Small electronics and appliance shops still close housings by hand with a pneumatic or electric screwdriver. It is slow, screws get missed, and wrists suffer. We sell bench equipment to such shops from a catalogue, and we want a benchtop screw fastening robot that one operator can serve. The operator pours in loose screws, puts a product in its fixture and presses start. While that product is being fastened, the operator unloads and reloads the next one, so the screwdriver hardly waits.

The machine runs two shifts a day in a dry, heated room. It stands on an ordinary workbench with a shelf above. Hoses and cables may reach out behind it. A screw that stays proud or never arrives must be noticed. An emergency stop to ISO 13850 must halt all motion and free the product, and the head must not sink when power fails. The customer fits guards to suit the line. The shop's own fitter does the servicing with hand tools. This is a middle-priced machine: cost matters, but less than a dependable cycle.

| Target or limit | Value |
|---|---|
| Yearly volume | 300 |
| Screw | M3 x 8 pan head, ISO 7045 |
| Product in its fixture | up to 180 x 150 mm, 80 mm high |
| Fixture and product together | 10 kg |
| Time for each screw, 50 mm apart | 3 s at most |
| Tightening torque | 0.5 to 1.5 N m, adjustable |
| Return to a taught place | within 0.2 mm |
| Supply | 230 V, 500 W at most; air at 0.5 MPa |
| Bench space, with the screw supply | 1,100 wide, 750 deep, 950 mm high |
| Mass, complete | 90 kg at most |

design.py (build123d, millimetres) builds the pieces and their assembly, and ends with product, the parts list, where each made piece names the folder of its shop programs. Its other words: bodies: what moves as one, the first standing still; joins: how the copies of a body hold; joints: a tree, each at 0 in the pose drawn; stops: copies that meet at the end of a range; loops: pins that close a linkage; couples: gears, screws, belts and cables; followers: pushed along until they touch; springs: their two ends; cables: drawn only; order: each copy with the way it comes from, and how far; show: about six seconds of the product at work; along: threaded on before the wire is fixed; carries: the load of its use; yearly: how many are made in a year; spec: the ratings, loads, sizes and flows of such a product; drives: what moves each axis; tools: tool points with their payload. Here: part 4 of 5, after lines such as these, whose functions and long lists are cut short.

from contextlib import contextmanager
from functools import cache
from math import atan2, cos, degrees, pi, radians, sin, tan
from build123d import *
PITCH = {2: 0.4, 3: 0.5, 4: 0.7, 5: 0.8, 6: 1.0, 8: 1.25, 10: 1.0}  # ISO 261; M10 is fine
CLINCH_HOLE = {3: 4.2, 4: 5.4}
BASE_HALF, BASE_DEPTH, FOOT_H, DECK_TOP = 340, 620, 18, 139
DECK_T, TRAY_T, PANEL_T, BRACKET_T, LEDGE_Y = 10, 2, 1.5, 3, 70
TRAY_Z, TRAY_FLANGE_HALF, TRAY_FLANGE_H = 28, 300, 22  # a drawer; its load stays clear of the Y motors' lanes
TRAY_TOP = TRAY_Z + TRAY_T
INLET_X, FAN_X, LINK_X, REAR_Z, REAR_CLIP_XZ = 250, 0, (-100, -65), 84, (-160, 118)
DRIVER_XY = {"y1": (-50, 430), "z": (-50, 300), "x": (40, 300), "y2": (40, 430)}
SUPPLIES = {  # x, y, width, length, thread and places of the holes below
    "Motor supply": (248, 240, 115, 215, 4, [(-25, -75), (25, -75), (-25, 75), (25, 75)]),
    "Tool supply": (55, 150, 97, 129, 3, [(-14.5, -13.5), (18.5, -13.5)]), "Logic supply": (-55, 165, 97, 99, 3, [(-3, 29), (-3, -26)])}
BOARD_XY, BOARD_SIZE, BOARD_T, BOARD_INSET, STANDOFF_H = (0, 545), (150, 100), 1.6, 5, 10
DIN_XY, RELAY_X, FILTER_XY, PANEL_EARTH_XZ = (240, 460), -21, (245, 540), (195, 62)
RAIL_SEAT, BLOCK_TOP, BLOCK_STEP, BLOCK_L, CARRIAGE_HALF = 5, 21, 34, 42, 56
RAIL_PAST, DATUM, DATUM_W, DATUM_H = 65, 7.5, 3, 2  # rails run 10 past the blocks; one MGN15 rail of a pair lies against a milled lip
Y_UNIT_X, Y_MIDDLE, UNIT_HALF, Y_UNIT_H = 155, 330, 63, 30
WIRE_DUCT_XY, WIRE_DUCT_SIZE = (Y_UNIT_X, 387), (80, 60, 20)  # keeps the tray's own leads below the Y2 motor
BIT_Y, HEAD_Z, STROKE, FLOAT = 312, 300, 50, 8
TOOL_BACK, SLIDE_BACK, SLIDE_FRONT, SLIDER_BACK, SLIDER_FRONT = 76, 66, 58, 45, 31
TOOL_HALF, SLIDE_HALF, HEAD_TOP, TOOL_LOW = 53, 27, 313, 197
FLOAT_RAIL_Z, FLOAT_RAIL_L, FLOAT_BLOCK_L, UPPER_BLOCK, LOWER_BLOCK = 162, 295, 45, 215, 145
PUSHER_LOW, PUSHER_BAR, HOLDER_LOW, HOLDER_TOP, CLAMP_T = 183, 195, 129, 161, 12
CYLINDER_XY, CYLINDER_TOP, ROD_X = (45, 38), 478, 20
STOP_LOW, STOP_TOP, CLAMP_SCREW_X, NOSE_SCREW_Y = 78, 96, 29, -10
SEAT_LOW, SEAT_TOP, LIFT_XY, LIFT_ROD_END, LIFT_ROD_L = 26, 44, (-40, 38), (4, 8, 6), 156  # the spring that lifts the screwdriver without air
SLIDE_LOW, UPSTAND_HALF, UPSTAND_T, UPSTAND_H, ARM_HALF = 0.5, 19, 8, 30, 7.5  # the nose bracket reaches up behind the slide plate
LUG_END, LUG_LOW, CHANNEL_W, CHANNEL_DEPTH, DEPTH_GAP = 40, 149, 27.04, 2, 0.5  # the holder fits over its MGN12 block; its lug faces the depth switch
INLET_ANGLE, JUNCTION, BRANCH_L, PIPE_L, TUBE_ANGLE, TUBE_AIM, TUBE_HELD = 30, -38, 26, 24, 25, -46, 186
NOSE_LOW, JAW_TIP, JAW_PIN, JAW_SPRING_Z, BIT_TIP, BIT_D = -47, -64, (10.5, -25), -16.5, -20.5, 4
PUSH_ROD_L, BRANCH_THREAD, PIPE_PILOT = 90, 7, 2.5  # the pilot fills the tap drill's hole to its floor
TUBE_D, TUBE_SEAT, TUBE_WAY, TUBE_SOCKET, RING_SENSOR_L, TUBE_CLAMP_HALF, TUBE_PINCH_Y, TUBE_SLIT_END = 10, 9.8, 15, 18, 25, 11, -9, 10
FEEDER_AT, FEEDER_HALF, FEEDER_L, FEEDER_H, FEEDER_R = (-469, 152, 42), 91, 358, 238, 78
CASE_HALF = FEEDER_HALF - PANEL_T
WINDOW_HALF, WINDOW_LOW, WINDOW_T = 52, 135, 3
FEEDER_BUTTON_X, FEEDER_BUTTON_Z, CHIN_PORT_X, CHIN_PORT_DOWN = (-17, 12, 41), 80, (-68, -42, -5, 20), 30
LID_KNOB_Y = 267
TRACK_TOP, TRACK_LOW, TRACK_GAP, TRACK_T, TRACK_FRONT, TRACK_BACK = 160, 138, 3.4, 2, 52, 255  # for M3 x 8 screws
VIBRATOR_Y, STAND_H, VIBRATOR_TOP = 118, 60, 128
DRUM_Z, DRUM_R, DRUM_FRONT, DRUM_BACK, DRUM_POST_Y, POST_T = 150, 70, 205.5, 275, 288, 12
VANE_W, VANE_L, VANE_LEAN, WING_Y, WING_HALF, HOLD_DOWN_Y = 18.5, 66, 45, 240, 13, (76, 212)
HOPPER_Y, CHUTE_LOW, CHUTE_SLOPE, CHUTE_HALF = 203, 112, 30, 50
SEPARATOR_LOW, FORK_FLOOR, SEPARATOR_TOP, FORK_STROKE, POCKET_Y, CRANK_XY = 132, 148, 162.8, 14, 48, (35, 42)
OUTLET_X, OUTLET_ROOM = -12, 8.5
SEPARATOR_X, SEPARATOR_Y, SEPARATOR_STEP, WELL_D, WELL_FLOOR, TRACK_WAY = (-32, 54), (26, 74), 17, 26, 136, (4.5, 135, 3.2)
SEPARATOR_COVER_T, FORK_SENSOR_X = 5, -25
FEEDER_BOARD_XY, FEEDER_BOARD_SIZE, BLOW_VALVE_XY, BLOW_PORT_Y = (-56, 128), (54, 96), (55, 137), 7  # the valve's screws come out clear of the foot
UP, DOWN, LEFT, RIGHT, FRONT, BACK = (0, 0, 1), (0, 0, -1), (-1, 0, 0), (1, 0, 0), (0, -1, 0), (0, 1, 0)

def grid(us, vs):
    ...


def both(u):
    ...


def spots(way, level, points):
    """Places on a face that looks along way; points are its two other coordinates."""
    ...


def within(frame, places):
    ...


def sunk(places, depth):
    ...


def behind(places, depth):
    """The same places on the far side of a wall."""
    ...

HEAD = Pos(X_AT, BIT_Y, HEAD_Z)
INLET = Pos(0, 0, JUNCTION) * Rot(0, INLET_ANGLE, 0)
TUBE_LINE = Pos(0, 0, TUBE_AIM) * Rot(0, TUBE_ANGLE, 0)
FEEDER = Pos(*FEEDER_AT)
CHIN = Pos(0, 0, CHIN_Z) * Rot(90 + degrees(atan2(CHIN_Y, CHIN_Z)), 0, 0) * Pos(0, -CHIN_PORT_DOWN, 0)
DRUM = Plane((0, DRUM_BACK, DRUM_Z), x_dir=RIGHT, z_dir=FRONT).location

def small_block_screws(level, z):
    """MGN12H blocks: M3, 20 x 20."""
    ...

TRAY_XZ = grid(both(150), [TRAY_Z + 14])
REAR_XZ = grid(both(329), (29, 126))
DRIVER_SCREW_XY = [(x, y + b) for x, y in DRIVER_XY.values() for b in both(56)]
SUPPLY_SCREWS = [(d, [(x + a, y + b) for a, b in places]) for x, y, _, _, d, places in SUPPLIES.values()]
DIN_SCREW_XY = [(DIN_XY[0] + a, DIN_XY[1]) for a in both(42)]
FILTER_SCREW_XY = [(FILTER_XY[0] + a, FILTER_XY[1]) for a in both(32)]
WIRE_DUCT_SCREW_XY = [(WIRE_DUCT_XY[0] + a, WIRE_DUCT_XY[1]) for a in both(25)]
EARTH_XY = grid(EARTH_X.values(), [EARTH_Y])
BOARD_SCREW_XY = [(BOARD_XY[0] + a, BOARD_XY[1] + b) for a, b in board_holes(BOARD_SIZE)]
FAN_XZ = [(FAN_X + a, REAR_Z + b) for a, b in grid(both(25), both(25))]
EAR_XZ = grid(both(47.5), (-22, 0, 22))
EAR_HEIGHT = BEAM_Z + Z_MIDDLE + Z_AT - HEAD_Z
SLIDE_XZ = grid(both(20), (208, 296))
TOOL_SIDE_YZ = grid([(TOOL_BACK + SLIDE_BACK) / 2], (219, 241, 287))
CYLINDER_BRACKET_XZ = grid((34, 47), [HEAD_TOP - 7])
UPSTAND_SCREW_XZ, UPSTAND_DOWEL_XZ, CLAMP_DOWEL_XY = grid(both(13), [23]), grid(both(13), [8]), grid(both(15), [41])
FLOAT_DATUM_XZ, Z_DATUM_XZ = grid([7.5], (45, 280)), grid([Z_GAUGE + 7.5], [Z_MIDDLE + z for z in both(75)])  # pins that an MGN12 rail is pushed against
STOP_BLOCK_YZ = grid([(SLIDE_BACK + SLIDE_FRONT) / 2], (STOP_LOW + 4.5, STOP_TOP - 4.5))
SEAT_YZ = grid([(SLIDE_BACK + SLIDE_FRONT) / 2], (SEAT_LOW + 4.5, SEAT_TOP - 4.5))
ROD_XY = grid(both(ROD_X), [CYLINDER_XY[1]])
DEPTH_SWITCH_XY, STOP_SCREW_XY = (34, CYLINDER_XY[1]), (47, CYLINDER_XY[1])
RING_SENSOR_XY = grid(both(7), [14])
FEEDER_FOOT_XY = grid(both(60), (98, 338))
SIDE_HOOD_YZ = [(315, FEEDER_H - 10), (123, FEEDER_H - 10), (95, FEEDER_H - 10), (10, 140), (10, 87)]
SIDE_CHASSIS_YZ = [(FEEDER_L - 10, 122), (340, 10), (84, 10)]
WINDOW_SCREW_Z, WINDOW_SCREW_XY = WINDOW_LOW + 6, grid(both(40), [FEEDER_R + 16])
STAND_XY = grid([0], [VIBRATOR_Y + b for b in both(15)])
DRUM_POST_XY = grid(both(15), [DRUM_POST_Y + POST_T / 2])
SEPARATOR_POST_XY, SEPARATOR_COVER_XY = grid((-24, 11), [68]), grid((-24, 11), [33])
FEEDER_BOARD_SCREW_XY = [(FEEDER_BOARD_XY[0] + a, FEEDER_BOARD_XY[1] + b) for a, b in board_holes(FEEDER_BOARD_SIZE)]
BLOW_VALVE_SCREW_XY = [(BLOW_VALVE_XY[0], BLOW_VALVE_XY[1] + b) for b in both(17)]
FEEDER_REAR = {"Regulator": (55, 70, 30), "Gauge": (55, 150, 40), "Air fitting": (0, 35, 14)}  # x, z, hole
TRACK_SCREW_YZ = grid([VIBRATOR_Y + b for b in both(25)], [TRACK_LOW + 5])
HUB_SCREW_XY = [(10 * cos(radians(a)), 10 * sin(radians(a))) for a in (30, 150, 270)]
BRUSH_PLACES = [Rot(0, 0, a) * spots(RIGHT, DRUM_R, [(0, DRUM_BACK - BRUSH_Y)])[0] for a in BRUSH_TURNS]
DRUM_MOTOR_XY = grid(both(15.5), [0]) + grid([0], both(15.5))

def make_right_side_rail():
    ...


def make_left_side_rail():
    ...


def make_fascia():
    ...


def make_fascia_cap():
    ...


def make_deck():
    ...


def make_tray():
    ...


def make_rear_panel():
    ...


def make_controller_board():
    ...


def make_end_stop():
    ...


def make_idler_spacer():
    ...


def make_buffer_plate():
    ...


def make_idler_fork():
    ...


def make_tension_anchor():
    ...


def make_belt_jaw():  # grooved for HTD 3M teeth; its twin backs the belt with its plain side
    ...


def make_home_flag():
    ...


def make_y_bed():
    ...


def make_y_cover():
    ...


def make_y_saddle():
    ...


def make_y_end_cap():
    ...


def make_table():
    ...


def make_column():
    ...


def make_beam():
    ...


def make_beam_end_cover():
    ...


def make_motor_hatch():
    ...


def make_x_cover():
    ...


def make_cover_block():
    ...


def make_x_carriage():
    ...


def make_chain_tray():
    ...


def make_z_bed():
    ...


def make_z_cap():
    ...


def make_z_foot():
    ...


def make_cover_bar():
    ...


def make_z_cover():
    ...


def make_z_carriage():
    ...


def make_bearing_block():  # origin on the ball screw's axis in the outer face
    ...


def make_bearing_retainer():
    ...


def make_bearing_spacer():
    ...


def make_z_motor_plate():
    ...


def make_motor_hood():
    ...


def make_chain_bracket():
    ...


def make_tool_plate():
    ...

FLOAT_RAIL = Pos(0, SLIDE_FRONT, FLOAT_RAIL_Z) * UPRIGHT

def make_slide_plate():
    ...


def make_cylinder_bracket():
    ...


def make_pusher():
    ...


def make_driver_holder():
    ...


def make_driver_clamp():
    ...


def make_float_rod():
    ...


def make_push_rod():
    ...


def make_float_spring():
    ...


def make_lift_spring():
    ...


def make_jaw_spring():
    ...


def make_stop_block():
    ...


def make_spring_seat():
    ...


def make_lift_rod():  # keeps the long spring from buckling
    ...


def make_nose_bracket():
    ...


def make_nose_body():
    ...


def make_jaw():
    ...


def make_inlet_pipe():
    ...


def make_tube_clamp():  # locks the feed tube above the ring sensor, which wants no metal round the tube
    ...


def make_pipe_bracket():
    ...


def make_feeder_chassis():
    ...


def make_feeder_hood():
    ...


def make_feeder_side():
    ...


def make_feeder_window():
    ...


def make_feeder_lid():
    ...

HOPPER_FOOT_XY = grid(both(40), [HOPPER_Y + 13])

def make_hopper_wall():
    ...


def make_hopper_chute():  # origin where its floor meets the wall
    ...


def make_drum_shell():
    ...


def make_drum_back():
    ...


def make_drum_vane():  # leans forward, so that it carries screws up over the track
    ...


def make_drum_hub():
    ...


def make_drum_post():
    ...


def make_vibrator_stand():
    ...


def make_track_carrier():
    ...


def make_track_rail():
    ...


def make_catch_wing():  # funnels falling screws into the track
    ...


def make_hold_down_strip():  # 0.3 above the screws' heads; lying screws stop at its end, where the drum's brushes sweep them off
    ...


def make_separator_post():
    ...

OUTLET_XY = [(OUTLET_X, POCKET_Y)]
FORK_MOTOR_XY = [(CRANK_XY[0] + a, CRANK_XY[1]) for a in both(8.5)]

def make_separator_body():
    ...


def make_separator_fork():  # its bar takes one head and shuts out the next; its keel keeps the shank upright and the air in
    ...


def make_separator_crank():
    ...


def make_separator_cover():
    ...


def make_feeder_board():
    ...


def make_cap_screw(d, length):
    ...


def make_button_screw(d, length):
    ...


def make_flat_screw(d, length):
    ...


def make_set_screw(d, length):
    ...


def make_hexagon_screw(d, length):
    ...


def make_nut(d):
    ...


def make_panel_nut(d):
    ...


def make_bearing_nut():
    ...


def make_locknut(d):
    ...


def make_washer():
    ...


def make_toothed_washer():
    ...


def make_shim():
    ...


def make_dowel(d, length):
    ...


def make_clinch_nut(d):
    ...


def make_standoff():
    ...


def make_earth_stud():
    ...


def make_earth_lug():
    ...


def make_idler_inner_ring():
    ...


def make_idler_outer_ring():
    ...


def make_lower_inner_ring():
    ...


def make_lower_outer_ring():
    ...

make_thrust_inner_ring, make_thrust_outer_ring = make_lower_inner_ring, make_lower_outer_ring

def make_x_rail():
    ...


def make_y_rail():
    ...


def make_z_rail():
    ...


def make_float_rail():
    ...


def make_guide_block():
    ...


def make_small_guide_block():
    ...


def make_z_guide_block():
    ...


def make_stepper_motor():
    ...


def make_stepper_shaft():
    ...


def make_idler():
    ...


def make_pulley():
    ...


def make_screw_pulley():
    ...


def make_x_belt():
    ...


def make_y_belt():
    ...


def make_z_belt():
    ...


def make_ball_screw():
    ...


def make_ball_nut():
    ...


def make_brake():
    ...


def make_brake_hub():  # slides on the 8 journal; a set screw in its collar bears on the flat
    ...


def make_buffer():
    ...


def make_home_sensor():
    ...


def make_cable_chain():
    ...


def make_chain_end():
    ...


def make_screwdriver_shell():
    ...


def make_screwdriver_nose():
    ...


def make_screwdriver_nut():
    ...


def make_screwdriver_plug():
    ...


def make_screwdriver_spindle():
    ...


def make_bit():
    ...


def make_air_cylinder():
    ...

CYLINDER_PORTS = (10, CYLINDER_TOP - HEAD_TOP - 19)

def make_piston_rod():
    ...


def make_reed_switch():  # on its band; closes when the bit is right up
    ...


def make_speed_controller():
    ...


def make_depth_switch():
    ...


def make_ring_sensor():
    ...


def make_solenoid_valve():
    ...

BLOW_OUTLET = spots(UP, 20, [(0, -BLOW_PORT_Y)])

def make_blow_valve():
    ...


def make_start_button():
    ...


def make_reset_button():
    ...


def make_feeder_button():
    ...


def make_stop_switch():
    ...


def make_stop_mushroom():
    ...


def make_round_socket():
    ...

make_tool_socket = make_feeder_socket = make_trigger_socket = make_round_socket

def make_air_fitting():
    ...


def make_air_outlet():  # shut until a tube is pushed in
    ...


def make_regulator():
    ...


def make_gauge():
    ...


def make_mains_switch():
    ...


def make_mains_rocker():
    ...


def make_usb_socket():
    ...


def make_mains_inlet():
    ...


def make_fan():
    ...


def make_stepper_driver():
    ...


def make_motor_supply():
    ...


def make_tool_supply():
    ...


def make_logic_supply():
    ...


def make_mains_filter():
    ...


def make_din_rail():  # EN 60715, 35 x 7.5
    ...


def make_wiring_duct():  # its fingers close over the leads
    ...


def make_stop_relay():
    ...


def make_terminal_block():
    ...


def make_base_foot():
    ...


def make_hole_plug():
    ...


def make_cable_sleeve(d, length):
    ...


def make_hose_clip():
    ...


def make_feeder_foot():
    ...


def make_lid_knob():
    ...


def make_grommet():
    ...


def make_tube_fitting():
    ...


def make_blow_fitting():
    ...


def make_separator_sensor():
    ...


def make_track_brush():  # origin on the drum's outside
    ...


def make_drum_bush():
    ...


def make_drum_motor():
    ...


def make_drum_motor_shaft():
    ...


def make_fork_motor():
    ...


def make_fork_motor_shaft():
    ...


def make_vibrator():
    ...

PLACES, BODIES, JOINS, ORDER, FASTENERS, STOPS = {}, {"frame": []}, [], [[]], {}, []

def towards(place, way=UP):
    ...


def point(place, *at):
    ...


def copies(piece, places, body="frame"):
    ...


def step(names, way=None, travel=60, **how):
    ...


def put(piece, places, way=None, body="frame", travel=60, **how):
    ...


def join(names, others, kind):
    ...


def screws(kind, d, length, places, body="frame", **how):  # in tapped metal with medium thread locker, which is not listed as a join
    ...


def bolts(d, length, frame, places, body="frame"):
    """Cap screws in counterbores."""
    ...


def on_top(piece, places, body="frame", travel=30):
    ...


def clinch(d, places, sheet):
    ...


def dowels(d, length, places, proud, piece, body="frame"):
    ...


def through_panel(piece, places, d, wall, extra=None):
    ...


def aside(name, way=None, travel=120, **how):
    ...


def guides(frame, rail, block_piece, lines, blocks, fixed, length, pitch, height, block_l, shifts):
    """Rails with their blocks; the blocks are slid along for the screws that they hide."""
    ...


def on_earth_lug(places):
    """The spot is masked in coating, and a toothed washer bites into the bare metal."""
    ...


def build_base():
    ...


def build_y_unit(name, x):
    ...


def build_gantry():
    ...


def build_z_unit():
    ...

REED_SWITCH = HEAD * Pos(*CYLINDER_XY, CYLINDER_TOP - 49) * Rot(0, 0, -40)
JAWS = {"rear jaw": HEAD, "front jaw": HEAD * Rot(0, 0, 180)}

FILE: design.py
def build_head():
    z, pusher, driver = "z carriage", "pusher", "driver"
    with aside("tool plate", FRONT):
        put("Tool plate", HEAD, body=z)
        put("Cylinder bracket", HEAD, FRONT, z)
        bolts(4, 16, HEAD, spots(BACK, TOOL_BACK, CYLINDER_BRACKET_XZ), z)
    bolts(4, 16, HEAD * Pos(0, 0, EAR_HEIGHT), spots(FRONT, SLIDE_BACK, EAR_XZ), z)
    with aside("slide plate", FRONT):
        plate = put("Slide plate", HEAD, body=z)
        dowels(3, 10, within(HEAD, spots(FRONT, SLIDE_FRONT, FLOAT_DATUM_XZ)), DATUM_H, plate, z)
        dowels(3, 10, within(HEAD, spots(BACK, SLIDE_BACK, UPSTAND_DOWEL_XZ)), 4, plate, z)
        put("Nose bracket", HEAD, body=z, path=[[0, 6, 0], [0, 0, -60]])
        screws("Cap", 4, 16, within(HEAD, spots(BACK, SLIDE_BACK + UPSTAND_T, UPSTAND_SCREW_XZ)), z)
    bolts(4, 12, HEAD, spots(FRONT, SLIDE_FRONT, SLIDE_XZ), z)
    guides(HEAD * FLOAT_RAIL, "Float rail", "Small guide block", [0], [(FLOAT_RAIL_Z - UPPER_BLOCK, pusher), (FLOAT_RAIL_Z - LOWER_BLOCK, driver)], z, FLOAT_RAIL_L, 25, 8, FLOAT_BLOCK_L, [-15])
    with aside("depth stop", RIGHT):
        put("Stop block", HEAD, body=z)
        on_top("Depth switch", within(HEAD, spots(UP, LUG_LOW - STROKE - DEPTH_GAP, [DEPTH_SWITCH_XY])), z, 45)
        on_top("Panel nut M8", within(HEAD, spots(DOWN, STOP_LOW, [DEPTH_SWITCH_XY])), z)
        on_top("Nut M5", within(HEAD, spots(UP, STOP_TOP, [STOP_SCREW_XY])), z)
        stop = screws("Hexagon", 5, 45, within(HEAD, spots(UP, PUSHER_LOW - STROKE - 3.5, [STOP_SCREW_XY])), z)
    bolts(4, 30, HEAD, spots(RIGHT, 52, STOP_BLOCK_YZ), z)
    with aside("float", FRONT):
        holder = put("Driver holder", HEAD, body=driver)
        pin = on_top("Dowel 6x24", within(HEAD, spots(UP, PUSHER_LOW - FLOAT - 24, [(0, CYLINDER_XY[1])])), driver)
        join(pin, holder, "press")
        dowels(3, 10, within(HEAD, spots(DOWN, HOLDER_LOW, CLAMP_DOWEL_XY)), 5, holder, driver)
        screws("Flat", 4, 12, within(HEAD, spots(DOWN, LUG_LOW, [DEPTH_SWITCH_XY])), driver)
        on_top("Float rod", within(HEAD, spots(UP, HOLDER_TOP, ROD_XY)), driver)
        on_top("Float spring", within(HEAD, spots(UP, HOLDER_TOP, ROD_XY)), driver, 50)
        put("Pusher", HEAD, UP, pusher)
        washers = on_top("Washer", within(HEAD, spots(UP, PUSHER_BAR, ROD_XY)), driver, 50)
        on_top("Locknut M4", within(HEAD, spots(UP, PUSHER_BAR + 0.8, ROD_XY)), driver, 50)
        clamp = put("Driver clamp", HEAD * Pos(0, 0, HOLDER_LOW), DOWN, driver)
        bolts(4, 16, HEAD, spots(DOWN, HOLDER_LOW - CLAMP_T, ROD_XY), driver)
    bolts(3, 14, HEAD, small_block_screws(SLIDER_FRONT, UPPER_BLOCK), pusher)
    bolts(3, 14, HEAD, small_block_screws(SLIDER_FRONT, LOWER_BLOCK), driver)
    with aside("lift spring", DOWN, 60):  # raised from below, which compresses the spring
        put("Spring seat", HEAD, body=z)
        on_top("Lift rod", within(HEAD, spots(UP, SEAT_TOP, [LIFT_XY])), z)
        on_top("Lift spring", within(HEAD, spots(UP, SEAT_TOP, [LIFT_XY])), z, 170)
    bolts(4, 30, HEAD, spots(LEFT, -52, SEAT_YZ), z)
    cylinder = HEAD * Pos(*CYLINDER_XY, HEAD_TOP)
    on_top("Push rod", [HEAD * Pos(*CYLINDER_XY, PUSHER_BAR)], pusher, 140)
    put("Nut M5", HEAD * Pos(*CYLINDER_XY, PUSHER_BAR + PUSH_ROD_L), RIGHT, pusher)
    step(copies("Air cylinder", cylinder, z) + copies("Piston rod", cylinder, pusher) + copies("Reed switch", REED_SWITCH, z), UP)
    on_top("Speed controller", within(cylinder, spots(RIGHT, 9, grid([0], CYLINDER_PORTS))), z)
    with aside("nose", DOWN, 20):
        nose = put("Nose body", HEAD, body=z)
        for name, side in JAWS.items():
            on_top("Jaw spring", within(side, spots(BACK, 5, [(0, JAW_SPRING_Z)])), z)
            put("Jaw", side, towards(side, BACK), name, 30)
            join(on_top("Dowel 2x16", within(side, spots(LEFT, 8, [JAW_PIN])), z), nose, "press")
    join(nose, ["Nose bracket-1"], "clamp")
    screws("Cap", 4, 14, within(HEAD, spots(LEFT, -ARM_HALF, [(NOSE_SCREW_Y, -CLAMP_T / 2)])), z)
    tool = [name for piece in ("nose", "shell", "nut", "plug") for name in copies(f"Screwdriver {piece}", HEAD, driver)]
    step(tool + copies("Screwdriver spindle", HEAD, "spindle") + copies("Bit", HEAD, "spindle"), UP, 380)
    join(tool[:1], clamp, "clamp")
    screws("Cap", 4, 16, within(HEAD, spots(FRONT, -8, [(CLAMP_SCREW_X, HOLDER_LOW - CLAMP_T / 2)])), driver)
    put("Pipe bracket", HEAD, RIGHT, z)
    screws("Button", 4, 10, within(HEAD, spots(RIGHT, TOOL_HALF + BRACKET_T, TOOL_SIDE_YZ[:2])), z)
    on_top("Inlet pipe", [HEAD * INLET * Pos(0, 0, BRANCH_L)], z, 50)
    sensor = HEAD * TUBE_LINE * Pos(0, 0, TUBE_HELD + BRACKET_T / 2)
    grip, pinch = sensor * Pos(0, 0, RING_SENSOR_L), [(TUBE_PINCH_Y, CLAMP_T / 2)]
    on_top("Ring sensor", [sensor], z, 50)
    with aside("tube clamp", towards(grip), 50):
        put("Tube clamp", grip, body=z)
        screws("Cap", 3, 30, within(grip, spots(LEFT, -TUBE_CLAMP_HALF, pinch)), z)
        on_top("Locknut M3", within(grip, spots(RIGHT, TUBE_CLAMP_HALF, pinch)), z)
    screws("Cap", 3, 40, within(grip, spots(UP, CLAMP_T, RING_SENSOR_XY)), z)
    STOPS.extend([{"joint": "stroke", "at": -STROKE, "between": ["Pusher-1", stop[0]]}, {"joint": "stroke", "at": 0, "between": ["Piston rod-1", "Air cylinder-1"]},
                  {"joint": "float", "at": 0, "between": [washers[0], "Pusher-1"]}, {"joint": "float", "at": FLOAT, "between": [pin[0], "Pusher-1"]}])


def board_on_standoffs(piece, frame, at, places, sheet):
    join(put("Standoff", within(frame, spots(UP, 0, places)), DOWN, travel=20), sheet, "press")
    put(piece, frame * Pos(*at, STANDOFF_H), UP)
    screws("Button", 3, 6, within(frame, spots(UP, STANDOFF_H + BOARD_T, places)))


def earth_point(places, t, sheet):
    join(put("Earth stud", sunk(places, t), towards(places[0], DOWN)), sheet, "press")
    on_top("Locknut M4", on_earth_lug(places))


REAR_CLIP = spots(BACK, BASE_DEPTH + PANEL_T, [REAR_CLIP_XZ])[0] * Rot(0, 0, 180)


def build_electrics():
    top = TRAY_TOP
    with aside("tray", BACK, BASE_DEPTH):
        tray = put("Tray", Pos(0, 0, TRAY_Z))
        clinch(4, spots(DOWN, TRAY_Z, DRIVER_SCREW_XY + DIN_SCREW_XY + FILTER_SCREW_XY + WIRE_DUCT_SCREW_XY), tray)
        clinch(4, spots(FRONT, BASE_DEPTH - TRAY_T, TRAY_XZ), tray)
        earth_point([place * Rot(0, 0, -90) for place in spots(UP, top, EARTH_XY)], TRAY_T, tray)
        board_on_standoffs("Controller board", Pos(0, 0, TRAY_Z), BOARD_XY, BOARD_SCREW_XY, tray)
        on_top("Stepper driver", spots(UP, top, DRIVER_XY.values()), travel=60)
        for name, (x, y, *_) in SUPPLIES.items():
            put(name, Pos(x, y, top), UP)
        for d, places in SUPPLY_SCREWS:
            screws("Button", d, 6, spots(DOWN, TRAY_Z, places))
        put("Mains filter", Pos(*FILTER_XY, top), UP)
        put("Wiring duct", Pos(*WIRE_DUCT_XY, top), UP)
        rail = put("DIN rail", Pos(*DIN_XY, top), UP)
        screws("Button", 4, 8, spots(UP, top + 3, DRIVER_SCREW_XY))
        screws("Button", 4, 6, spots(UP, top + 1, DIN_SCREW_XY + FILTER_SCREW_XY) + spots(UP, top + PANEL_T, WIRE_DUCT_SCREW_XY))
        for piece, x in (("Stop relay", RELAY_X), ("Terminal block", 17)):
            join(put(piece, Pos(DIN_XY[0] + x, DIN_XY[1], top), UP), rail, "snap")
    outside = BASE_DEPTH + PANEL_T
    with aside("rear panel", BACK):
        panel = put("Rear panel", Pos(0, BASE_DEPTH, 0))
        earth_point(spots(FRONT, BASE_DEPTH, [PANEL_EARTH_XZ]), PANEL_T, panel)
        join(on_top("Mains inlet", spots(BACK, outside, [(INLET_X, REAR_Z)])), panel, "snap")
        for piece, x in zip(("Tool socket", "Feeder socket"), LINK_X):
            through_panel(piece, spots(BACK, outside, [(x, REAR_Z)]), 16, PANEL_T)
        on_top("Hose clip", [REAR_CLIP])
        screws("Button", 3, 10, sunk([REAR_CLIP], -2))
        on_top("Locknut M3", behind([REAR_CLIP], PANEL_T))
        on_top("Fan", spots(FRONT, BASE_DEPTH, [(FAN_X, REAR_Z)]))
        screws("Button", 4, 25, spots(BACK, outside, FAN_XZ))
        on_top("Locknut M4", spots(FRONT, BASE_DEPTH - 15, FAN_XZ))
    screws("Button", 4, 10, spots(BACK, outside, REAR_XZ))
    screws("Button", 4, 6, spots(BACK, outside, TRAY_XZ))


CRANK = FEEDER * Pos(*CRANK_XY, SEPARATOR_LOW)


def build_drum():
    drum, face = FEEDER * DRUM, FEEDER * DRUM * Pos(0, 0, DRUM_BACK - DRUM_POST_Y)
    vane = Pos(DRUM_R - PANEL_T - PANEL_T / 2 * sin(radians(VANE_LEAN)), 0, 0) * Rot(0, 0, -VANE_LEAN)
    post = put("Drum post", FEEDER * Pos(0, DRUM_POST_Y, 0))
    join(on_top("Drum bush", sunk([face], 9)), post, "press")
    step(copies("Drum motor", sunk([face], POST_T)) + copies("Drum motor shaft", face * Pos(0, 0, -POST_T) * Rot(0, 0, 180), "drum"), BACK)
    bolts(3, 14, face, spots(UP, 0, DRUM_MOTOR_XY))
    with aside("drum", FRONT):  # TIG welded
        back = put("Drum back", drum, body="drum")
        join(put("Drum vane", [drum * Rot(0, 0, a) * vane for a in range(30, 360, 60)], FRONT, "drum"), back, "weld")
        join(put("Drum shell", drum, FRONT, "drum", 90), back, "weld")
        for k, place in enumerate(within(drum, BRUSH_PLACES), 1):
            with aside(f"brush {k}", towards(place, DOWN), 10):
                put("Track brush", place, body="drum")
                put("Nut M4", behind([place], PANEL_T + 0.1), towards(place), "drum", 20)
            on_top("Locknut M4", [place], "drum")
        put("Drum hub", drum * Pos(0, 0, -2), BACK, "drum")
        screws("Button", 3, 10, within(drum, spots(UP, 0, HUB_SCREW_XY)), "drum")
    screws("Set", 4, 10, within(drum, spots(BACK, 12.5, [(0, -7)])), "drum")


def build_separator():
    top = SEPARATOR_TOP + SEPARATOR_COVER_T
    put("Separator body", FEEDER)
    step(copies("Fork motor", CRANK) + copies("Fork motor shaft", CRANK, "crank"), DOWN)
    screws("Flat", 3, 8, within(FEEDER, spots(UP, WELL_FLOOR, FORK_MOTOR_XY)))
    with aside("crank", UP, 40):
        crank = put("Separator crank", CRANK * Pos(0, 0, 5), body="crank")
        join(on_top("Dowel 4x20", [CRANK * Pos(FORK_STROKE / 2, 0, 5.5)], "crank"), crank, "press")
    screws("Set", 3, 8, within(CRANK, spots(FRONT, -9.5, [(0, 10)])), "crank")
    put("Separator fork", FEEDER * Pos(0, 0, FORK_FLOOR), UP, "fork")
    put("Separator cover", FEEDER * Pos(0, 0, SEPARATOR_TOP), UP)
    screws("Cap", 4, 10, within(FEEDER, spots(UP, top, SEPARATOR_COVER_XY)))
    on_top("Blow fitting", [FEEDER * Pos(OUTLET_X, POCKET_Y, top)])
    on_top("Separator sensor", [FEEDER * Pos(x, POCKET_Y, top) for x in (0, FORK_SENSOR_X)])
    on_top("Tube fitting", within(FEEDER, spots(DOWN, SEPARATOR_LOW, OUTLET_XY)))
    put("Separator post", FEEDER, BACK)
    screws("Cap", 4, 45, within(FEEDER, spots(UP, top, SEPARATOR_POST_XY)))


def build_track():
    stand = FEEDER * Pos(0, VIBRATOR_Y, PANEL_T)
    put("Vibrator stand", stand)
    put("Vibrator", stand * Pos(0, 0, STAND_H), UP)
    screws("Cap", 4, 14, within(stand, spots(UP, STAND_H + 6, grid([0], both(35)))))
    put("Track carrier", FEEDER * Pos(0, VIBRATOR_Y, 0), UP)
    bolts(4, 12, FEEDER, spots(UP, TRACK_LOW, grid(both(10), [VIBRATOR_Y])))
    side = TRACK_GAP / 2 + TRACK_T
    for name, x, turn, way in (("left rail", -side, 180, LEFT), ("right rail", TRACK_GAP / 2, 0, RIGHT)):
        with aside(name, UP, 60):  # TIG welded
            rail = put("Track rail", FEEDER * Pos(x, 0, 0))
            join(put("Catch wing", FEEDER * Pos(0, WING_Y, 0) * Rot(0, 0, turn), way), rail, "weld")
    put("Hold down strip", FEEDER, UP)
    screws("Cap", 3, 14, within(FEEDER, spots(RIGHT, side + PANEL_T, TRACK_SCREW_YZ)))
    on_top("Locknut M3", within(FEEDER, spots(LEFT, -side, TRACK_SCREW_YZ)))


def build_feeder():
    t = PANEL_T

    def faces(way, level, points):
        return within(FEEDER, spots(way, level, points))

    chassis = put("Feeder chassis", FEEDER)
    for way in (LEFT, RIGHT):
        clinch(3, faces(way, way[0] * (t - CASE_HALF), SIDE_CHASSIS_YZ), chassis)
    clinch(4, faces(UP, t, FEEDER_FOOT_XY), chassis)
    clinch(3, faces(DOWN, 0, BLOW_VALVE_SCREW_XY), chassis)
    board_on_standoffs("Feeder board", FEEDER, FEEDER_BOARD_XY, FEEDER_BOARD_SCREW_XY, chassis)
    valve = FEEDER * Pos(*BLOW_VALVE_XY, t)
    put("Blow valve", valve, UP)
    screws("Cap", 3, 25, faces(UP, t + 20, BLOW_VALVE_SCREW_XY))
    on_top("Speed controller", [valve * BLOW_OUTLET[0] * Rot(0, 0, 180)])
    for piece, (x, z, d) in FEEDER_REAR.items():
        places = faces(BACK, FEEDER_L, [(x, z)])
        if piece == "Regulator":
            put(piece, sunk(places, t), FRONT)
            on_top(f"Panel nut M{d}", places, travel=50)
        else:
            through_panel(piece, places, d, t)
    with aside("drum drive", UP, 250):
        build_drum()
    screws("Button", 4, 10, faces(DOWN, 0, DRUM_POST_XY))
    with aside("hopper", path=[[0, -22, 0], [0, 0, 250]]):  # TIG welded
        wall = put("Hopper wall", FEEDER)
        join(put("Hopper chute", FEEDER * Pos(0, HOPPER_Y, CHUTE_LOW) * Rot(-CHUTE_SLOPE, 0, 0), FRONT), wall, "weld")
    screws("Button", 4, 10, faces(DOWN, 0, HOPPER_FOOT_XY))
    on_top("Locknut M4", faces(UP, 2 * t, HOPPER_FOOT_XY))
    with aside("track", FRONT, 250):
        build_track()
    screws("Button", 4, 10, faces(DOWN, 0, STAND_XY))
    with aside("separator", FRONT, 80):
        build_separator()
    screws("Button", 4, 10, faces(DOWN, 0, SEPARATOR_POST_XY))
    put("Feeder foot", faces(UP, 0, FEEDER_FOOT_XY), DOWN)
    screws("Button", 4, 12, faces(DOWN, -8, FEEDER_FOOT_XY))
    put("Feeder side", FEEDER * Pos(CASE_HALF, 0, 0), RIGHT)
    screws("Button", 3, 6, faces(RIGHT, FEEDER_HALF, SIDE_CHASSIS_YZ))
    with aside("hood", FRONT, 380):
        hood = put("Feeder hood", FEEDER)
        for way in (LEFT, RIGHT):
            clinch(3, faces(way, way[0] * (t - CASE_HALF), SIDE_HOOD_YZ), hood)
        clinch(4, faces(DOWN, FEEDER_H - t, [(0, LID_KNOB_Y)]), hood)
        put("Feeder window", FEEDER, (0, 1, -1), travel=40)
        for places in (faces(FRONT, 0, [(0, WINDOW_SCREW_Z)]), faces(UP, FEEDER_H, WINDOW_SCREW_XY)):
            screws("Button", 3, 10, places)
            on_top("Locknut M3", behind(places, t + WINDOW_T))
        through_panel("Feeder button", faces(FRONT, 0, grid(FEEDER_BUTTON_X, [FEEDER_BUTTON_Z])), 16, t)
        ports = [FEEDER * CHIN * Pos(x, 0, 0) for x in CHIN_PORT_X]
        through_panel("Trigger socket", ports[:1], 16, t)
        through_panel("Air outlet", ports[1:2], 14, t)
        join(on_top("Grommet", ports[2:]), hood, "snap")
    screws("Button", 3, 6, faces(RIGHT, FEEDER_HALF, SIDE_HOOD_YZ))
    put("Feeder side", FEEDER * Pos(-FEEDER_HALF, 0, 0), LEFT)
    screws("Button", 3, 6, faces(LEFT, -FEEDER_HALF, SIDE_HOOD_YZ + SIDE_CHASSIS_YZ))
    put("Feeder lid", FEEDER * Pos(0, LID_KNOB_Y, FEEDER_H), UP)
    put("Lid knob", FEEDER * Pos(0, LID_KNOB_Y, FEEDER_H + t), UP)


build_base()
build_y_unit("y1", -Y_UNIT_X)
build_y_unit("y2", Y_UNIT_X)
build_electrics()
build_gantry()
build_z_unit()
build_head()
with aside("feeder", LEFT):
    build_feeder()

if __name__ == "__main__":
    assembly = Compound(children=[
        *[place * make_deck() for place in PLACES["Deck"]],  # Deck
        *[place * make_dowel(6, 20) for place in PLACES["Dowel 6x20"]],  # Dowel 6x20
        *[place * make_right_side_rail() for place in PLACES["Right side rail"]],  # Right side rail
        *[place * make_left_side_rail() for place in PLACES["Left side rail"]],  # Left side rail
        *[place * make_flat_screw(5, 16) for place in PLACES["Flat screw M5x16"]],  # Flat screw M5x16
        *[place * make_fascia() for place in PLACES["Fascia"]],  # Fascia
        *[place * make_start_button() for place in PLACES["Start button"]],  # Start button
        *[place * make_panel_nut(19) for place in PLACES["Panel nut M19"]],  # Panel nut M19
        *[place * make_stop_switch() for place in PLACES["Stop switch"]],  # Stop switch
        *[place * make_stop_mushroom() for place in PLACES["Stop mushroom"]],  # Stop mushroom
        *[place * make_panel_nut(16) for place in PLACES["Panel nut M16"]],  # Panel nut M16
        *[place * make_reset_button() for place in PLACES["Reset button"]],  # Reset button
        *[place * make_panel_nut(12) for place in PLACES["Panel nut M12"]],  # Panel nut M12
        *[place * make_round_socket() for place in PLACES["Round socket"]],  # Round socket
        *[place * make_mains_switch() for place in PLACES["Mains switch"]],  # Mains switch
        *[place * make_mains_rocker() for place in PLACES["Mains rocker"]],  # Mains rocker
        *[place * make_usb_socket() for place in PLACES["USB socket"]],  # USB socket
        *[place * make_flat_screw(4, 16) for place in PLACES["Flat screw M4x16"]],  # Flat screw M4x16
        *[place * make_fascia_cap() for place in PLACES["Fascia cap"]],  # Fascia cap
        *[place * make_button_screw(3, 8) for place in PLACES["Button screw M3x8"]],  # Button screw M3x8
        *[place * make_toothed_washer() for place in PLACES["Toothed washer"]],  # Toothed washer
        *[place * make_earth_lug() for place in PLACES["Earth lug"]],  # Earth lug
        *[place * make_button_screw(4, 8) for place in PLACES["Button screw M4x8"]],  # Button screw M4x8
        *[place * make_base_foot() for place in PLACES["Base foot"]],  # Base foot
        *[place * make_y_bed() for place in PLACES["Y bed"]],  # Y bed
        *[place * make_cap_screw(4, 16) for place in PLACES["Cap screw M4x16"]],  # Cap screw M4x16
        *[place * make_cable_sleeve(9, 15) for place in PLACES["Cable sleeve 9x15"]],  # Cable sleeve 9x15
        *[place * make_guide_block() for place in PLACES["Guide block"]],  # Guide block
        *[place * make_y_rail() for place in PLACES["Y rail"]],  # Y rail
        *[place * make_cap_screw(3, 10) for place in PLACES["Cap screw M3x10"]],  # Cap screw M3x10
        *[place * make_end_stop() for place in PLACES["End stop"]],  # End stop
        *[place * make_buffer() for place in PLACES["Buffer"]],  # Buffer
        *[place * make_cap_screw(4, 20) for place in PLACES["Cap screw M4x20"]],  # Cap screw M4x20
        *[place * make_home_sensor() for place in PLACES["Home sensor"]],  # Home sensor
        *[place * make_button_screw(3, 6) for place in PLACES["Button screw M3x6"]],  # Button screw M3x6
        *[place * make_stepper_motor() for place in PLACES["Stepper motor"]],  # Stepper motor
        *[place * make_stepper_shaft() for place in PLACES["Stepper shaft"]],  # Stepper shaft
        *[place * make_pulley() for place in PLACES["Pulley"]],  # Pulley
        *[place * make_set_screw(4, 4) for place in PLACES["Set screw M4x4"]],  # Set screw M4x4
        *[place * make_cap_screw(4, 10) for place in PLACES["Cap screw M4x10"]],  # Cap screw M4x10
        *[place * make_idler_fork() for place in PLACES["Idler fork"]],  # Idler fork
        *[place * make_cap_screw(4, 25) for place in PLACES["Cap screw M4x25"]],  # Cap screw M4x25
        *[place * make_y_belt() for place in PLACES["Y belt"]],  # Y belt
        *[place * make_idler() for place in PLACES["Idler"]],  # Idler
        *[place * make_idler_inner_ring() for place in PLACES["Idler inner ring"]],  # Idler inner ring
        *[place * make_idler_outer_ring() for place in PLACES["Idler outer ring"]],  # Idler outer ring
        *[place * make_idler_spacer() for place in PLACES["Idler spacer"]],  # Idler spacer
        *[place * make_shim() for place in PLACES["Shim"]],  # Shim
        *[place * make_dowel(5, 26) for place in PLACES["Dowel 5x26"]],  # Dowel 5x26
        *[place * make_set_screw(3, 4) for place in PLACES["Set screw M3x4"]],  # Set screw M3x4
        *[place * make_tension_anchor() for place in PLACES["Tension anchor"]],  # Tension anchor
        *[place * make_cap_screw(4, 22) for place in PLACES["Cap screw M4x22"]],  # Cap screw M4x22
        *[place * make_y_saddle() for place in PLACES["Y saddle"]],  # Y saddle
        *[place * make_dowel(4, 20) for place in PLACES["Dowel 4x20"]],  # Dowel 4x20
        *[place * make_belt_jaw() for place in PLACES["Belt jaw"]],  # Belt jaw
        *[place * make_cap_screw(3, 8) for place in PLACES["Cap screw M3x8"]],  # Cap screw M3x8
        *[place * make_home_flag() for place in PLACES["Home flag"]],  # Home flag
        *[place * make_buffer_plate() for place in PLACES["Buffer plate"]],  # Buffer plate
        *[place * make_cap_screw(3, 6) for place in PLACES["Cap screw M3x6"]],  # Cap screw M3x6
        *[place * make_y_end_cap() for place in PLACES["Y end cap"]],  # Y end cap
        *[place * make_button_screw(4, 10) for place in PLACES["Button screw M4x10"]],  # Button screw M4x10
        *[place * make_y_cover() for place in PLACES["Y cover"]],  # Y cover
        *[place * make_button_screw(3, 10) for place in PLACES["Button screw M3x10"]],  # Button screw M3x10
        *[place * make_table() for place in PLACES["Table"]],  # Table
        *[place * make_cap_screw(5, 16) for place in PLACES["Cap screw M5x16"]],  # Cap screw M5x16
        *[place * make_tray() for place in PLACES["Tray"]],  # Tray
        *[place * make_clinch_nut(4) for place in PLACES["Clinch nut M4"]],  # Clinch nut M4
        *[place * make_earth_stud() for place in PLACES["Earth stud"]],  # Earth stud
        *[place * make_locknut(4) for place in PLACES["Locknut M4"]],  # Locknut M4
        *[place * make_standoff() for place in PLACES["Standoff"]],  # Standoff
        *[place * make_controller_board() for place in PLACES["Controller board"]],  # Controller board
        *[place * make_stepper_driver() for place in PLACES["Stepper driver"]],  # Stepper driver
        *[place * make_motor_supply() for place in PLACES["Motor supply"]],  # Motor supply
        *[place * make_tool_supply() for place in PLACES["Tool supply"]],  # Tool supply
        *[place * make_logic_supply() for place in PLACES["Logic supply"]],  # Logic supply
        *[place * make_button_screw(4, 6) for place in PLACES["Button screw M4x6"]],  # Button screw M4x6
        *[place * make_mains_filter() for place in PLACES["Mains filter"]],  # Mains filter
        *[place * make_wiring_duct() for place in PLACES["Wiring duct"]],  # Wiring duct
        *[place * make_din_rail() for place in PLACES["DIN rail"]],  # DIN rail
        *[place * make_stop_relay() for place in PLACES["Stop relay"]],  # Stop relay
        *[place * make_terminal_block() for place in PLACES["Terminal block"]],  # Terminal block
        *[place * make_rear_panel() for place in PLACES["Rear panel"]],  # Rear panel
        *[place * make_mains_inlet() for place in PLACES["Mains inlet"]],  # Mains inlet
        *[place * make_tool_socket() for place in PLACES["Tool socket"]],  # Tool socket
        *[place * make_feeder_socket() for place in PLACES["Feeder socket"]],  # Feeder socket
        *[place * make_hose_clip() for place in PLACES["Hose clip"]],  # Hose clip
        *[place * make_locknut(3) for place in PLACES["Locknut M3"]],  # Locknut M3
        *[place * make_fan() for place in PLACES["Fan"]],  # Fan
        *[place * make_button_screw(4, 25) for place in PLACES["Button screw M4x25"]],  # Button screw M4x25
        *[place * make_column() for place in PLACES["Column"]],  # Column
        *[place * make_cap_screw(8, 40) for place in PLACES["Cap screw M8x40"]],  # Cap screw M8x40
        *[place * make_cable_sleeve(22, 28) for place in PLACES["Cable sleeve 22x28"]],  # Cable sleeve 22x28
        *[place * make_beam() for place in PLACES["Beam"]],  # Beam
        *[place * make_cap_screw(6, 20) for place in PLACES["Cap screw M6x20"]],  # Cap screw M6x20
        *[place * make_hole_plug() for place in PLACES["Hole plug"]],  # Hole plug
        *[place * make_cable_sleeve(22, 6) for place in PLACES["Cable sleeve 22x6"]],  # Cable sleeve 22x6
        *[place * make_x_rail() for place in PLACES["X rail"]],  # X rail
        *[place * make_cap_screw(4, 14) for place in PLACES["Cap screw M4x14"]],  # Cap screw M4x14
        *[place * make_x_belt() for place in PLACES["X belt"]],  # X belt
        *[place * make_x_carriage() for place in PLACES["X carriage"]],  # X carriage
        *[place * make_cap_screw(3, 14) for place in PLACES["Cap screw M3x14"]],  # Cap screw M3x14
        *[place * make_cap_screw(3, 12) for place in PLACES["Cap screw M3x12"]],  # Cap screw M3x12
        *[place * make_motor_hatch() for place in PLACES["Motor hatch"]],  # Motor hatch
        *[place * make_cover_block() for place in PLACES["Cover block"]],  # Cover block
        *[place * make_flat_screw(3, 16) for place in PLACES["Flat screw M3x16"]],  # Flat screw M3x16
        *[place * make_x_cover() for place in PLACES["X cover"]],  # X cover
        *[place * make_chain_tray() for place in PLACES["Chain tray"]],  # Chain tray
        *[place * make_clinch_nut(3) for place in PLACES["Clinch nut M3"]],  # Clinch nut M3
        *[place * make_beam_end_cover() for place in PLACES["Beam end cover"]],  # Beam end cover
        *[place * make_z_bed() for place in PLACES["Z bed"]],  # Z bed
        *[place * make_cable_sleeve(9, 8) for place in PLACES["Cable sleeve 9x8"]],  # Cable sleeve 9x8
        *[place * make_dowel(3, 10) for place in PLACES["Dowel 3x10"]],  # Dowel 3x10
        *[place * make_z_guide_block() for place in PLACES["Z guide block"]],  # Z guide block
        *[place * make_z_rail() for place in PLACES["Z rail"]],  # Z rail
        *[place * make_z_carriage() for place in PLACES["Z carriage"]],  # Z carriage
        *[place * make_ball_screw() for place in PLACES["Ball screw"]],  # Ball screw
        *[place * make_ball_nut() for place in PLACES["Ball nut"]],  # Ball nut
        *[place * make_cap_screw(3, 16) for place in PLACES["Cap screw M3x16"]],  # Cap screw M3x16
        *[place * make_bearing_block() for place in PLACES["Bearing block"]],  # Bearing block
        *[place * make_thrust_inner_ring() for place in PLACES["Thrust inner ring"]],  # Thrust inner ring
        *[place * make_thrust_outer_ring() for place in PLACES["Thrust outer ring"]],  # Thrust outer ring
        *[place * make_lower_inner_ring() for place in PLACES["Lower inner ring"]],  # Lower inner ring
        *[place * make_lower_outer_ring() for place in PLACES["Lower outer ring"]],  # Lower outer ring
        *[place * make_bearing_retainer() for place in PLACES["Bearing retainer"]],  # Bearing retainer
        *[place * make_bearing_spacer() for place in PLACES["Bearing spacer"]],  # Bearing spacer
        *[place * make_bearing_nut() for place in PLACES["Bearing nut"]],  # Bearing nut
        *[place * make_brake() for place in PLACES["Brake"]],  # Brake
        *[place * make_brake_hub() for place in PLACES["Brake hub"]],  # Brake hub
        *[place * make_cap_screw(3, 30) for place in PLACES["Cap screw M3x30"]],  # Cap screw M3x30
        *[place * make_screw_pulley() for place in PLACES["Screw pulley"]],  # Screw pulley
        *[place * make_z_motor_plate() for place in PLACES["Z motor plate"]],  # Z motor plate
        *[place * make_cap_screw(4, 12) for place in PLACES["Cap screw M4x12"]],  # Cap screw M4x12
        *[place * make_solenoid_valve() for place in PLACES["Solenoid valve"]],  # Solenoid valve
        *[place * make_cap_screw(3, 25) for place in PLACES["Cap screw M3x25"]],  # Cap screw M3x25
        *[place * make_z_belt() for place in PLACES["Z belt"]],  # Z belt
        *[place * make_cap_screw(5, 12) for place in PLACES["Cap screw M5x12"]],  # Cap screw M5x12
        *[place * make_cable_chain() for place in PLACES["Cable chain"]],  # Cable chain

        *[place * make_chain_end() for place in PLACES["Chain end"]],  # Chain end
        *[place * make_motor_hood() for place in PLACES["Motor hood"]],  # Motor hood
        *[place * make_chain_bracket() for place in PLACES["Chain bracket"]],  # Chain bracket
        *[place * make_z_cap() for place in PLACES["Z cap"]],  # Z cap
        *[place * make_cover_bar() for place in PLACES["Cover bar"]],  # Cover bar
        *[place * make_z_foot() for place in PLACES["Z foot"]],  # Z foot
        *[place * make_z_cover() for place in PLACES["Z cover"]],  # Z cover
        *[place * make_tool_plate() for place in PLACES["Tool plate"]],  # Tool plate
        *[place * make_cylinder_bracket() for place in PLACES["Cylinder bracket"]],  # Cylinder bracket
        *[place * make_slide_plate() for place in PLACES["Slide plate"]],  # Slide plate
        *[place * make_nose_bracket() for place in PLACES["Nose bracket"]],  # Nose bracket
        *[place * make_small_guide_block() for place in PLACES["Small guide block"]],  # Small guide block
        *[place * make_float_rail() for place in PLACES["Float rail"]],  # Float rail
        *[place * make_stop_block() for place in PLACES["Stop block"]],  # Stop block
        *[place * make_depth_switch() for place in PLACES["Depth switch"]],  # Depth switch
        *[place * make_panel_nut(8) for place in PLACES["Panel nut M8"]],  # Panel nut M8
        *[place * make_nut(5) for place in PLACES["Nut M5"]],  # Nut M5
        *[place * make_hexagon_screw(5, 45) for place in PLACES["Hexagon screw M5x45"]],  # Hexagon screw M5x45
        *[place * make_cap_screw(4, 30) for place in PLACES["Cap screw M4x30"]],  # Cap screw M4x30
        *[place * make_driver_holder() for place in PLACES["Driver holder"]],  # Driver holder
        *[place * make_dowel(6, 24) for place in PLACES["Dowel 6x24"]],  # Dowel 6x24
        *[place * make_flat_screw(4, 12) for place in PLACES["Flat screw M4x12"]],  # Flat screw M4x12
        *[place * make_float_rod() for place in PLACES["Float rod"]],  # Float rod
        *[place * make_float_spring() for place in PLACES["Float spring"]],  # Float spring
        *[place * make_pusher() for place in PLACES["Pusher"]],  # Pusher
        *[place * make_washer() for place in PLACES["Washer"]],  # Washer
        *[place * make_driver_clamp() for place in PLACES["Driver clamp"]],  # Driver clamp
        *[place * make_spring_seat() for place in PLACES["Spring seat"]],  # Spring seat
        *[place * make_lift_rod() for place in PLACES["Lift rod"]],  # Lift rod
        *[place * make_lift_spring() for place in PLACES["Lift spring"]],  # Lift spring
        *[place * make_push_rod() for place in PLACES["Push rod"]],  # Push rod
        *[place * make_air_cylinder() for place in PLACES["Air cylinder"]],  # Air cylinder
        *[place * make_piston_rod() for place in PLACES["Piston rod"]],  # Piston rod
        *[place * make_reed_switch() for place in PLACES["Reed switch"]],  # Reed switch
        *[place * make_speed_controller() for place in PLACES["Speed controller"]],  # Speed controller
        *[place * make_nose_body() for place in PLACES["Nose body"]],  # Nose body
        *[place * make_jaw_spring() for place in PLACES["Jaw spring"]],  # Jaw spring
        *[place * make_jaw() for place in PLACES["Jaw"]],  # Jaw
        *[place * make_dowel(2, 16) for place in PLACES["Dowel 2x16"]],  # Dowel 2x16
        *[place * make_screwdriver_nose() for place in PLACES["Screwdriver nose"]],  # Screwdriver nose
        *[place * make_screwdriver_shell() for place in PLACES["Screwdriver shell"]],  # Screwdriver shell
        *[place * make_screwdriver_nut() for place in PLACES["Screwdriver nut"]],  # Screwdriver nut
        *[place * make_screwdriver_plug() for place in PLACES["Screwdriver plug"]],  # Screwdriver plug
        *[place * make_screwdriver_spindle() for place in PLACES["Screwdriver spindle"]],  # Screwdriver spindle
        *[place * make_bit() for place in PLACES["Bit"]],  # Bit
        *[place * make_pipe_bracket() for place in PLACES["Pipe bracket"]],  # Pipe bracket
        *[place * make_inlet_pipe() for place in PLACES["Inlet pipe"]],  # Inlet pipe
        *[place * make_ring_sensor() for place in PLACES["Ring sensor"]],  # Ring sensor
        *[place * make_tube_clamp() for place in PLACES["Tube clamp"]],  # Tube clamp
        *[place * make_cap_screw(3, 40) for place in PLACES["Cap screw M3x40"]],  # Cap screw M3x40
        *[place * make_feeder_chassis() for place in PLACES["Feeder chassis"]],  # Feeder chassis
        *[place * make_feeder_board() for place in PLACES["Feeder board"]],  # Feeder board
        *[place * make_blow_valve() for place in PLACES["Blow valve"]],  # Blow valve
        *[place * make_regulator() for place in PLACES["Regulator"]],  # Regulator
        *[place * make_panel_nut(30) for place in PLACES["Panel nut M30"]],  # Panel nut M30
        *[place * make_gauge() for place in PLACES["Gauge"]],  # Gauge
        *[place * make_panel_nut(40) for place in PLACES["Panel nut M40"]],  # Panel nut M40
        *[place * make_air_fitting() for place in PLACES["Air fitting"]],  # Air fitting
        *[place * make_panel_nut(14) for place in PLACES["Panel nut M14"]],  # Panel nut M14
        *[place * make_drum_post() for place in PLACES["Drum post"]],  # Drum post
        *[place * make_drum_bush() for place in PLACES["Drum bush"]],  # Drum bush
        *[place * make_drum_motor() for place in PLACES["Drum motor"]],  # Drum motor
        *[place * make_drum_motor_shaft() for place in PLACES["Drum motor shaft"]],  # Drum motor shaft
        *[place * make_drum_back() for place in PLACES["Drum back"]],  # Drum back
        *[place * make_drum_vane() for place in PLACES["Drum vane"]],  # Drum vane
        *[place * make_drum_shell() for place in PLACES["Drum shell"]],  # Drum shell
        *[place * make_track_brush() for place in PLACES["Track brush"]],  # Track brush
        *[place * make_nut(4) for place in PLACES["Nut M4"]],  # Nut M4
        *[place * make_drum_hub() for place in PLACES["Drum hub"]],  # Drum hub
        *[place * make_set_screw(4, 10) for place in PLACES["Set screw M4x10"]],  # Set screw M4x10
        *[place * make_hopper_wall() for place in PLACES["Hopper wall"]],  # Hopper wall
        *[place * make_hopper_chute() for place in PLACES["Hopper chute"]],  # Hopper chute
        *[place * make_vibrator_stand() for place in PLACES["Vibrator stand"]],  # Vibrator stand
        *[place * make_vibrator() for place in PLACES["Vibrator"]],  # Vibrator
        *[place * make_track_carrier() for place in PLACES["Track carrier"]],  # Track carrier
        *[place * make_track_rail() for place in PLACES["Track rail"]],  # Track rail
        *[place * make_catch_wing() for place in PLACES["Catch wing"]],  # Catch wing
        *[place * make_hold_down_strip() for place in PLACES["Hold down strip"]],  # Hold down strip
        *[place * make_separator_body() for place in PLACES["Separator body"]],  # Separator body
        *[place * make_fork_motor() for place in PLACES["Fork motor"]],  # Fork motor
        *[place * make_fork_motor_shaft() for place in PLACES["Fork motor shaft"]],  # Fork motor shaft
        *[place * make_flat_screw(3, 8) for place in PLACES["Flat screw M3x8"]],  # Flat screw M3x8
        *[place * make_separator_crank() for place in PLACES["Separator crank"]],  # Separator crank
        *[place * make_set_screw(3, 8) for place in PLACES["Set screw M3x8"]],  # Set screw M3x8
        *[place * make_separator_fork() for place in PLACES["Separator fork"]],  # Separator fork
        *[place * make_separator_cover() for place in PLACES["Separator cover"]],  # Separator cover
        *[place * make_blow_fitting() for place in PLACES["Blow fitting"]],  # Blow fitting
        *[place * make_separator_sensor() for place in PLACES["Separator sensor"]],  # Separator sensor
        *[place * make_tube_fitting() for place in PLACES["Tube fitting"]],  # Tube fitting
        *[place * make_separator_post() for place in PLACES["Separator post"]],  # Separator post
        *[place * make_cap_screw(4, 45) for place in PLACES["Cap screw M4x45"]],  # Cap screw M4x45
        *[place * make_feeder_foot() for place in PLACES["Feeder foot"]],  # Feeder foot
        *[place * make_button_screw(4, 12) for place in PLACES["Button screw M4x12"]],  # Button screw M4x12
        *[place * make_feeder_side() for place in PLACES["Feeder side"]],  # Feeder side
        *[place * make_feeder_hood() for place in PLACES["Feeder hood"]],  # Feeder hood
        *[place * make_feeder_window() for place in PLACES["Feeder window"]],  # Feeder window
        *[place * make_feeder_button() for place in PLACES["Feeder button"]],  # Feeder button
        *[place * make_trigger_socket() for place in PLACES["Trigger socket"]],  # Trigger socket
        *[place * make_air_outlet() for place in PLACES["Air outlet"]],  # Air outlet
        *[place * make_grommet() for place in PLACES["Grommet"]],  # Grommet
        *[place * make_feeder_lid() for place in PLACES["Feeder lid"]],  # Feeder lid
        *[place * make_lid_knob() for place in PLACES["Lid knob"]],  # Lid knob
    ])


# ---------------------------------------------------------------- product
SILVER, GREY, TEAL, DARK = "#cdd2dc anodised aluminium", "#c6ccd6 paint", "#86c9ce paint", "#565a64 anodised aluminium"
BLACK, STEEL, BRIGHT = "black plastic", "stainless steel", "aluminium"
MADE = {
    ("aluminium 6063-T6", GREY): "Right side rail, Left side rail, Fascia, Column, Beam",
    ("aluminium 6063-T6", SILVER): "Y bed, Y cover, Y saddle, X carriage, Z bed, Z carriage",
    ("aluminium 6061-T6", SILVER): "Deck, Table, Cover block, Z cap, Z foot, Tool plate, Slide plate, Pusher, Driver holder, Driver clamp, Nose bracket, Cylinder bracket, Stop block, Spring seat",
    ("aluminium 6061-T6", BRIGHT): "End stop, Idler fork, Tension anchor, Belt jaw, Bearing block, Z motor plate, Drum post, Vibrator stand, Track carrier, Separator post, Cover bar",
    ("acetal (POM)", "#e4e4dc plastic"): "Tube clamp",
    ("aluminium 5052-H32", GREY): "Fascia cap, Beam end cover, Motor hatch, Motor hood",
    ("aluminium 5052-H32", SILVER): "X cover, Z cover, Chain tray, Chain bracket",
    ("aluminium 5052-H32", DARK): "Y end cap",
    ("galvanised steel DX51D", "zinc steel"): "Tray",
    ("steel DC01", GREY): "Rear panel",
    ("steel DC01", TEAL): "Feeder chassis, Feeder hood, Feeder side, Feeder lid",
    ("stainless steel 304", STEEL): "Home flag, Buffer plate, Bearing retainer, Pipe bracket, Hopper wall, Hopper chute, Drum shell, Drum back, Drum vane, Track rail, Catch wing, Hold down strip, Separator cover",
    ("stainless steel 303", STEEL): "Idler spacer, Bearing spacer, Float rod, Push rod, Lift rod, Inlet pipe, Drum hub, Separator crank",
    ("steel C45", "nickel"): "Nose body, Separator body",
    ("tool steel O1", "steel"): "Jaw, Separator fork",
    ("spring steel", "blackened steel"): "Float spring, Lift spring, Jaw spring",
    ("acrylic", "#2b2226 plastic"): "Feeder window",
    ("FR4", "green plastic"): "Controller board, Feeder board",
}


def thread(d, places, depth, male=False, pitch=None):
    return [{"male": male, "d": d, "pitch": pitch or PITCH[d], "from": point(p), "to": point(p, 0, 0, -depth)} for p in places]


def stud(d, top, length, pitch=None):
    return thread(d, [Pos(0, 0, top)], length, True, pitch)


def unit(name, finish, grams, threads=None, **more):
    return {"bought": name, "finish": finish, "grams": grams, **({"threads": threads} if threads else {}), **more}


STEPPER = "closed-loop stepper motor NEMA 23, 1.2 N m, 3 A, shaft 8 x 25, 1000-line encoder"
SCREWDRIVER = "electric screwdriver: brushless gear motor 32 V 3 A, 1000 rpm, clutch 0.4-1.76 N m, with 4 mm bit"
CYLINDER, BALL_SCREW, BRAKE = "air cylinder PB 16 x 100, double acting, with magnet and reed switch", "ball screw 1210 with nut, ends machined", "spring-applied brake 24 V 5 W, 0.5 N m"
STOP, ROCKER = "emergency stop switch 16 mm, 2 NC", "rocker switch KCD4, 2 pole, 250 V 16 A"
DRUM_MOTOR, FORK_MOTOR, THRUST = "gear motor 37 mm, 24 V 4 W, 12 rpm", "gear motor 25 mm, 24 V 3 W, 75 rpm", "angular contact bearing 708, 8 x 22 x 7"
CHAIN = "cable chain 10 x 22, R36, with steel end brackets"
BOUGHT = {
    **FASTENERS,
    **{f"Locknut M{d}": {"bought": f"ISO10511 M{d}"} for d in (3, 4)},
    **{f"Clinch nut M{d}": {"bought": f"CLINCH M{d}"} for d in CLINCH_HOLE},
    **{name: {"bought": name.replace("Dowel", "ISO2338")} for name in PLACES if name.startswith("Dowel")},
    **{f"Panel nut M{d}": unit(f"panel nut M{d}x1", "nickel", d / 5, thread(d, [Pos(0, 0, 3)], 3, pitch=1)) for d in (8, 12, 14, 16, 19, 30, 40)},
    **{name: unit(f"rubber {name.lower()}", "black rubber", 1, material="rubber") for name in PLACES if name.startswith("Cable sleeve")},
    **{f"Nut M{d}": {"bought": f"ISO4032 M{d}"} for d in (4, 5)},
    "Washer": {"bought": "ISO7089 M4"}, "Toothed washer": unit("toothed lock washer DIN 6798 A M4", "zinc steel", 0.14),
    "Bearing nut": unit("ball screw lock nut RN8, M8x1, with locking screw", "blackened steel", 7, thread(8, [Pos(0, 0, 6.5)], 6.5, pitch=1)),
    "Standoff": {"bought": f"STANDOFF M3x{STANDOFF_H}"}, "Earth stud": {"bought": "STUD M4x12"},
    "Idler inner ring": {"bought": "BEARING 685"}, "Idler outer ring": {"bought": "BEARING 685"},
    "Lower inner ring": {"bought": "BEARING 608"}, "Lower outer ring": {"bought": "BEARING 608"},
    "Thrust inner ring": unit(THRUST, "steel", 4), "Thrust outer ring": unit(THRUST, "steel", 8),
    "Shim": unit("shim washer 5 x 7 x 0.5", "steel", 0.06),
    "Earth lug": unit("ring terminal M4", "tin", 1, material="copper"),
    "X rail": unit("linear guide MGN15C", "steel", 665), "Y rail": unit("linear guide MGN15C", "steel", 455),
    "Guide block": unit("linear guide MGN15C", "steel", 59, thread(3, spots(UP, BLOCK_TOP - RAIL_SEAT, grid(both(12.5), both(10))), 4)),
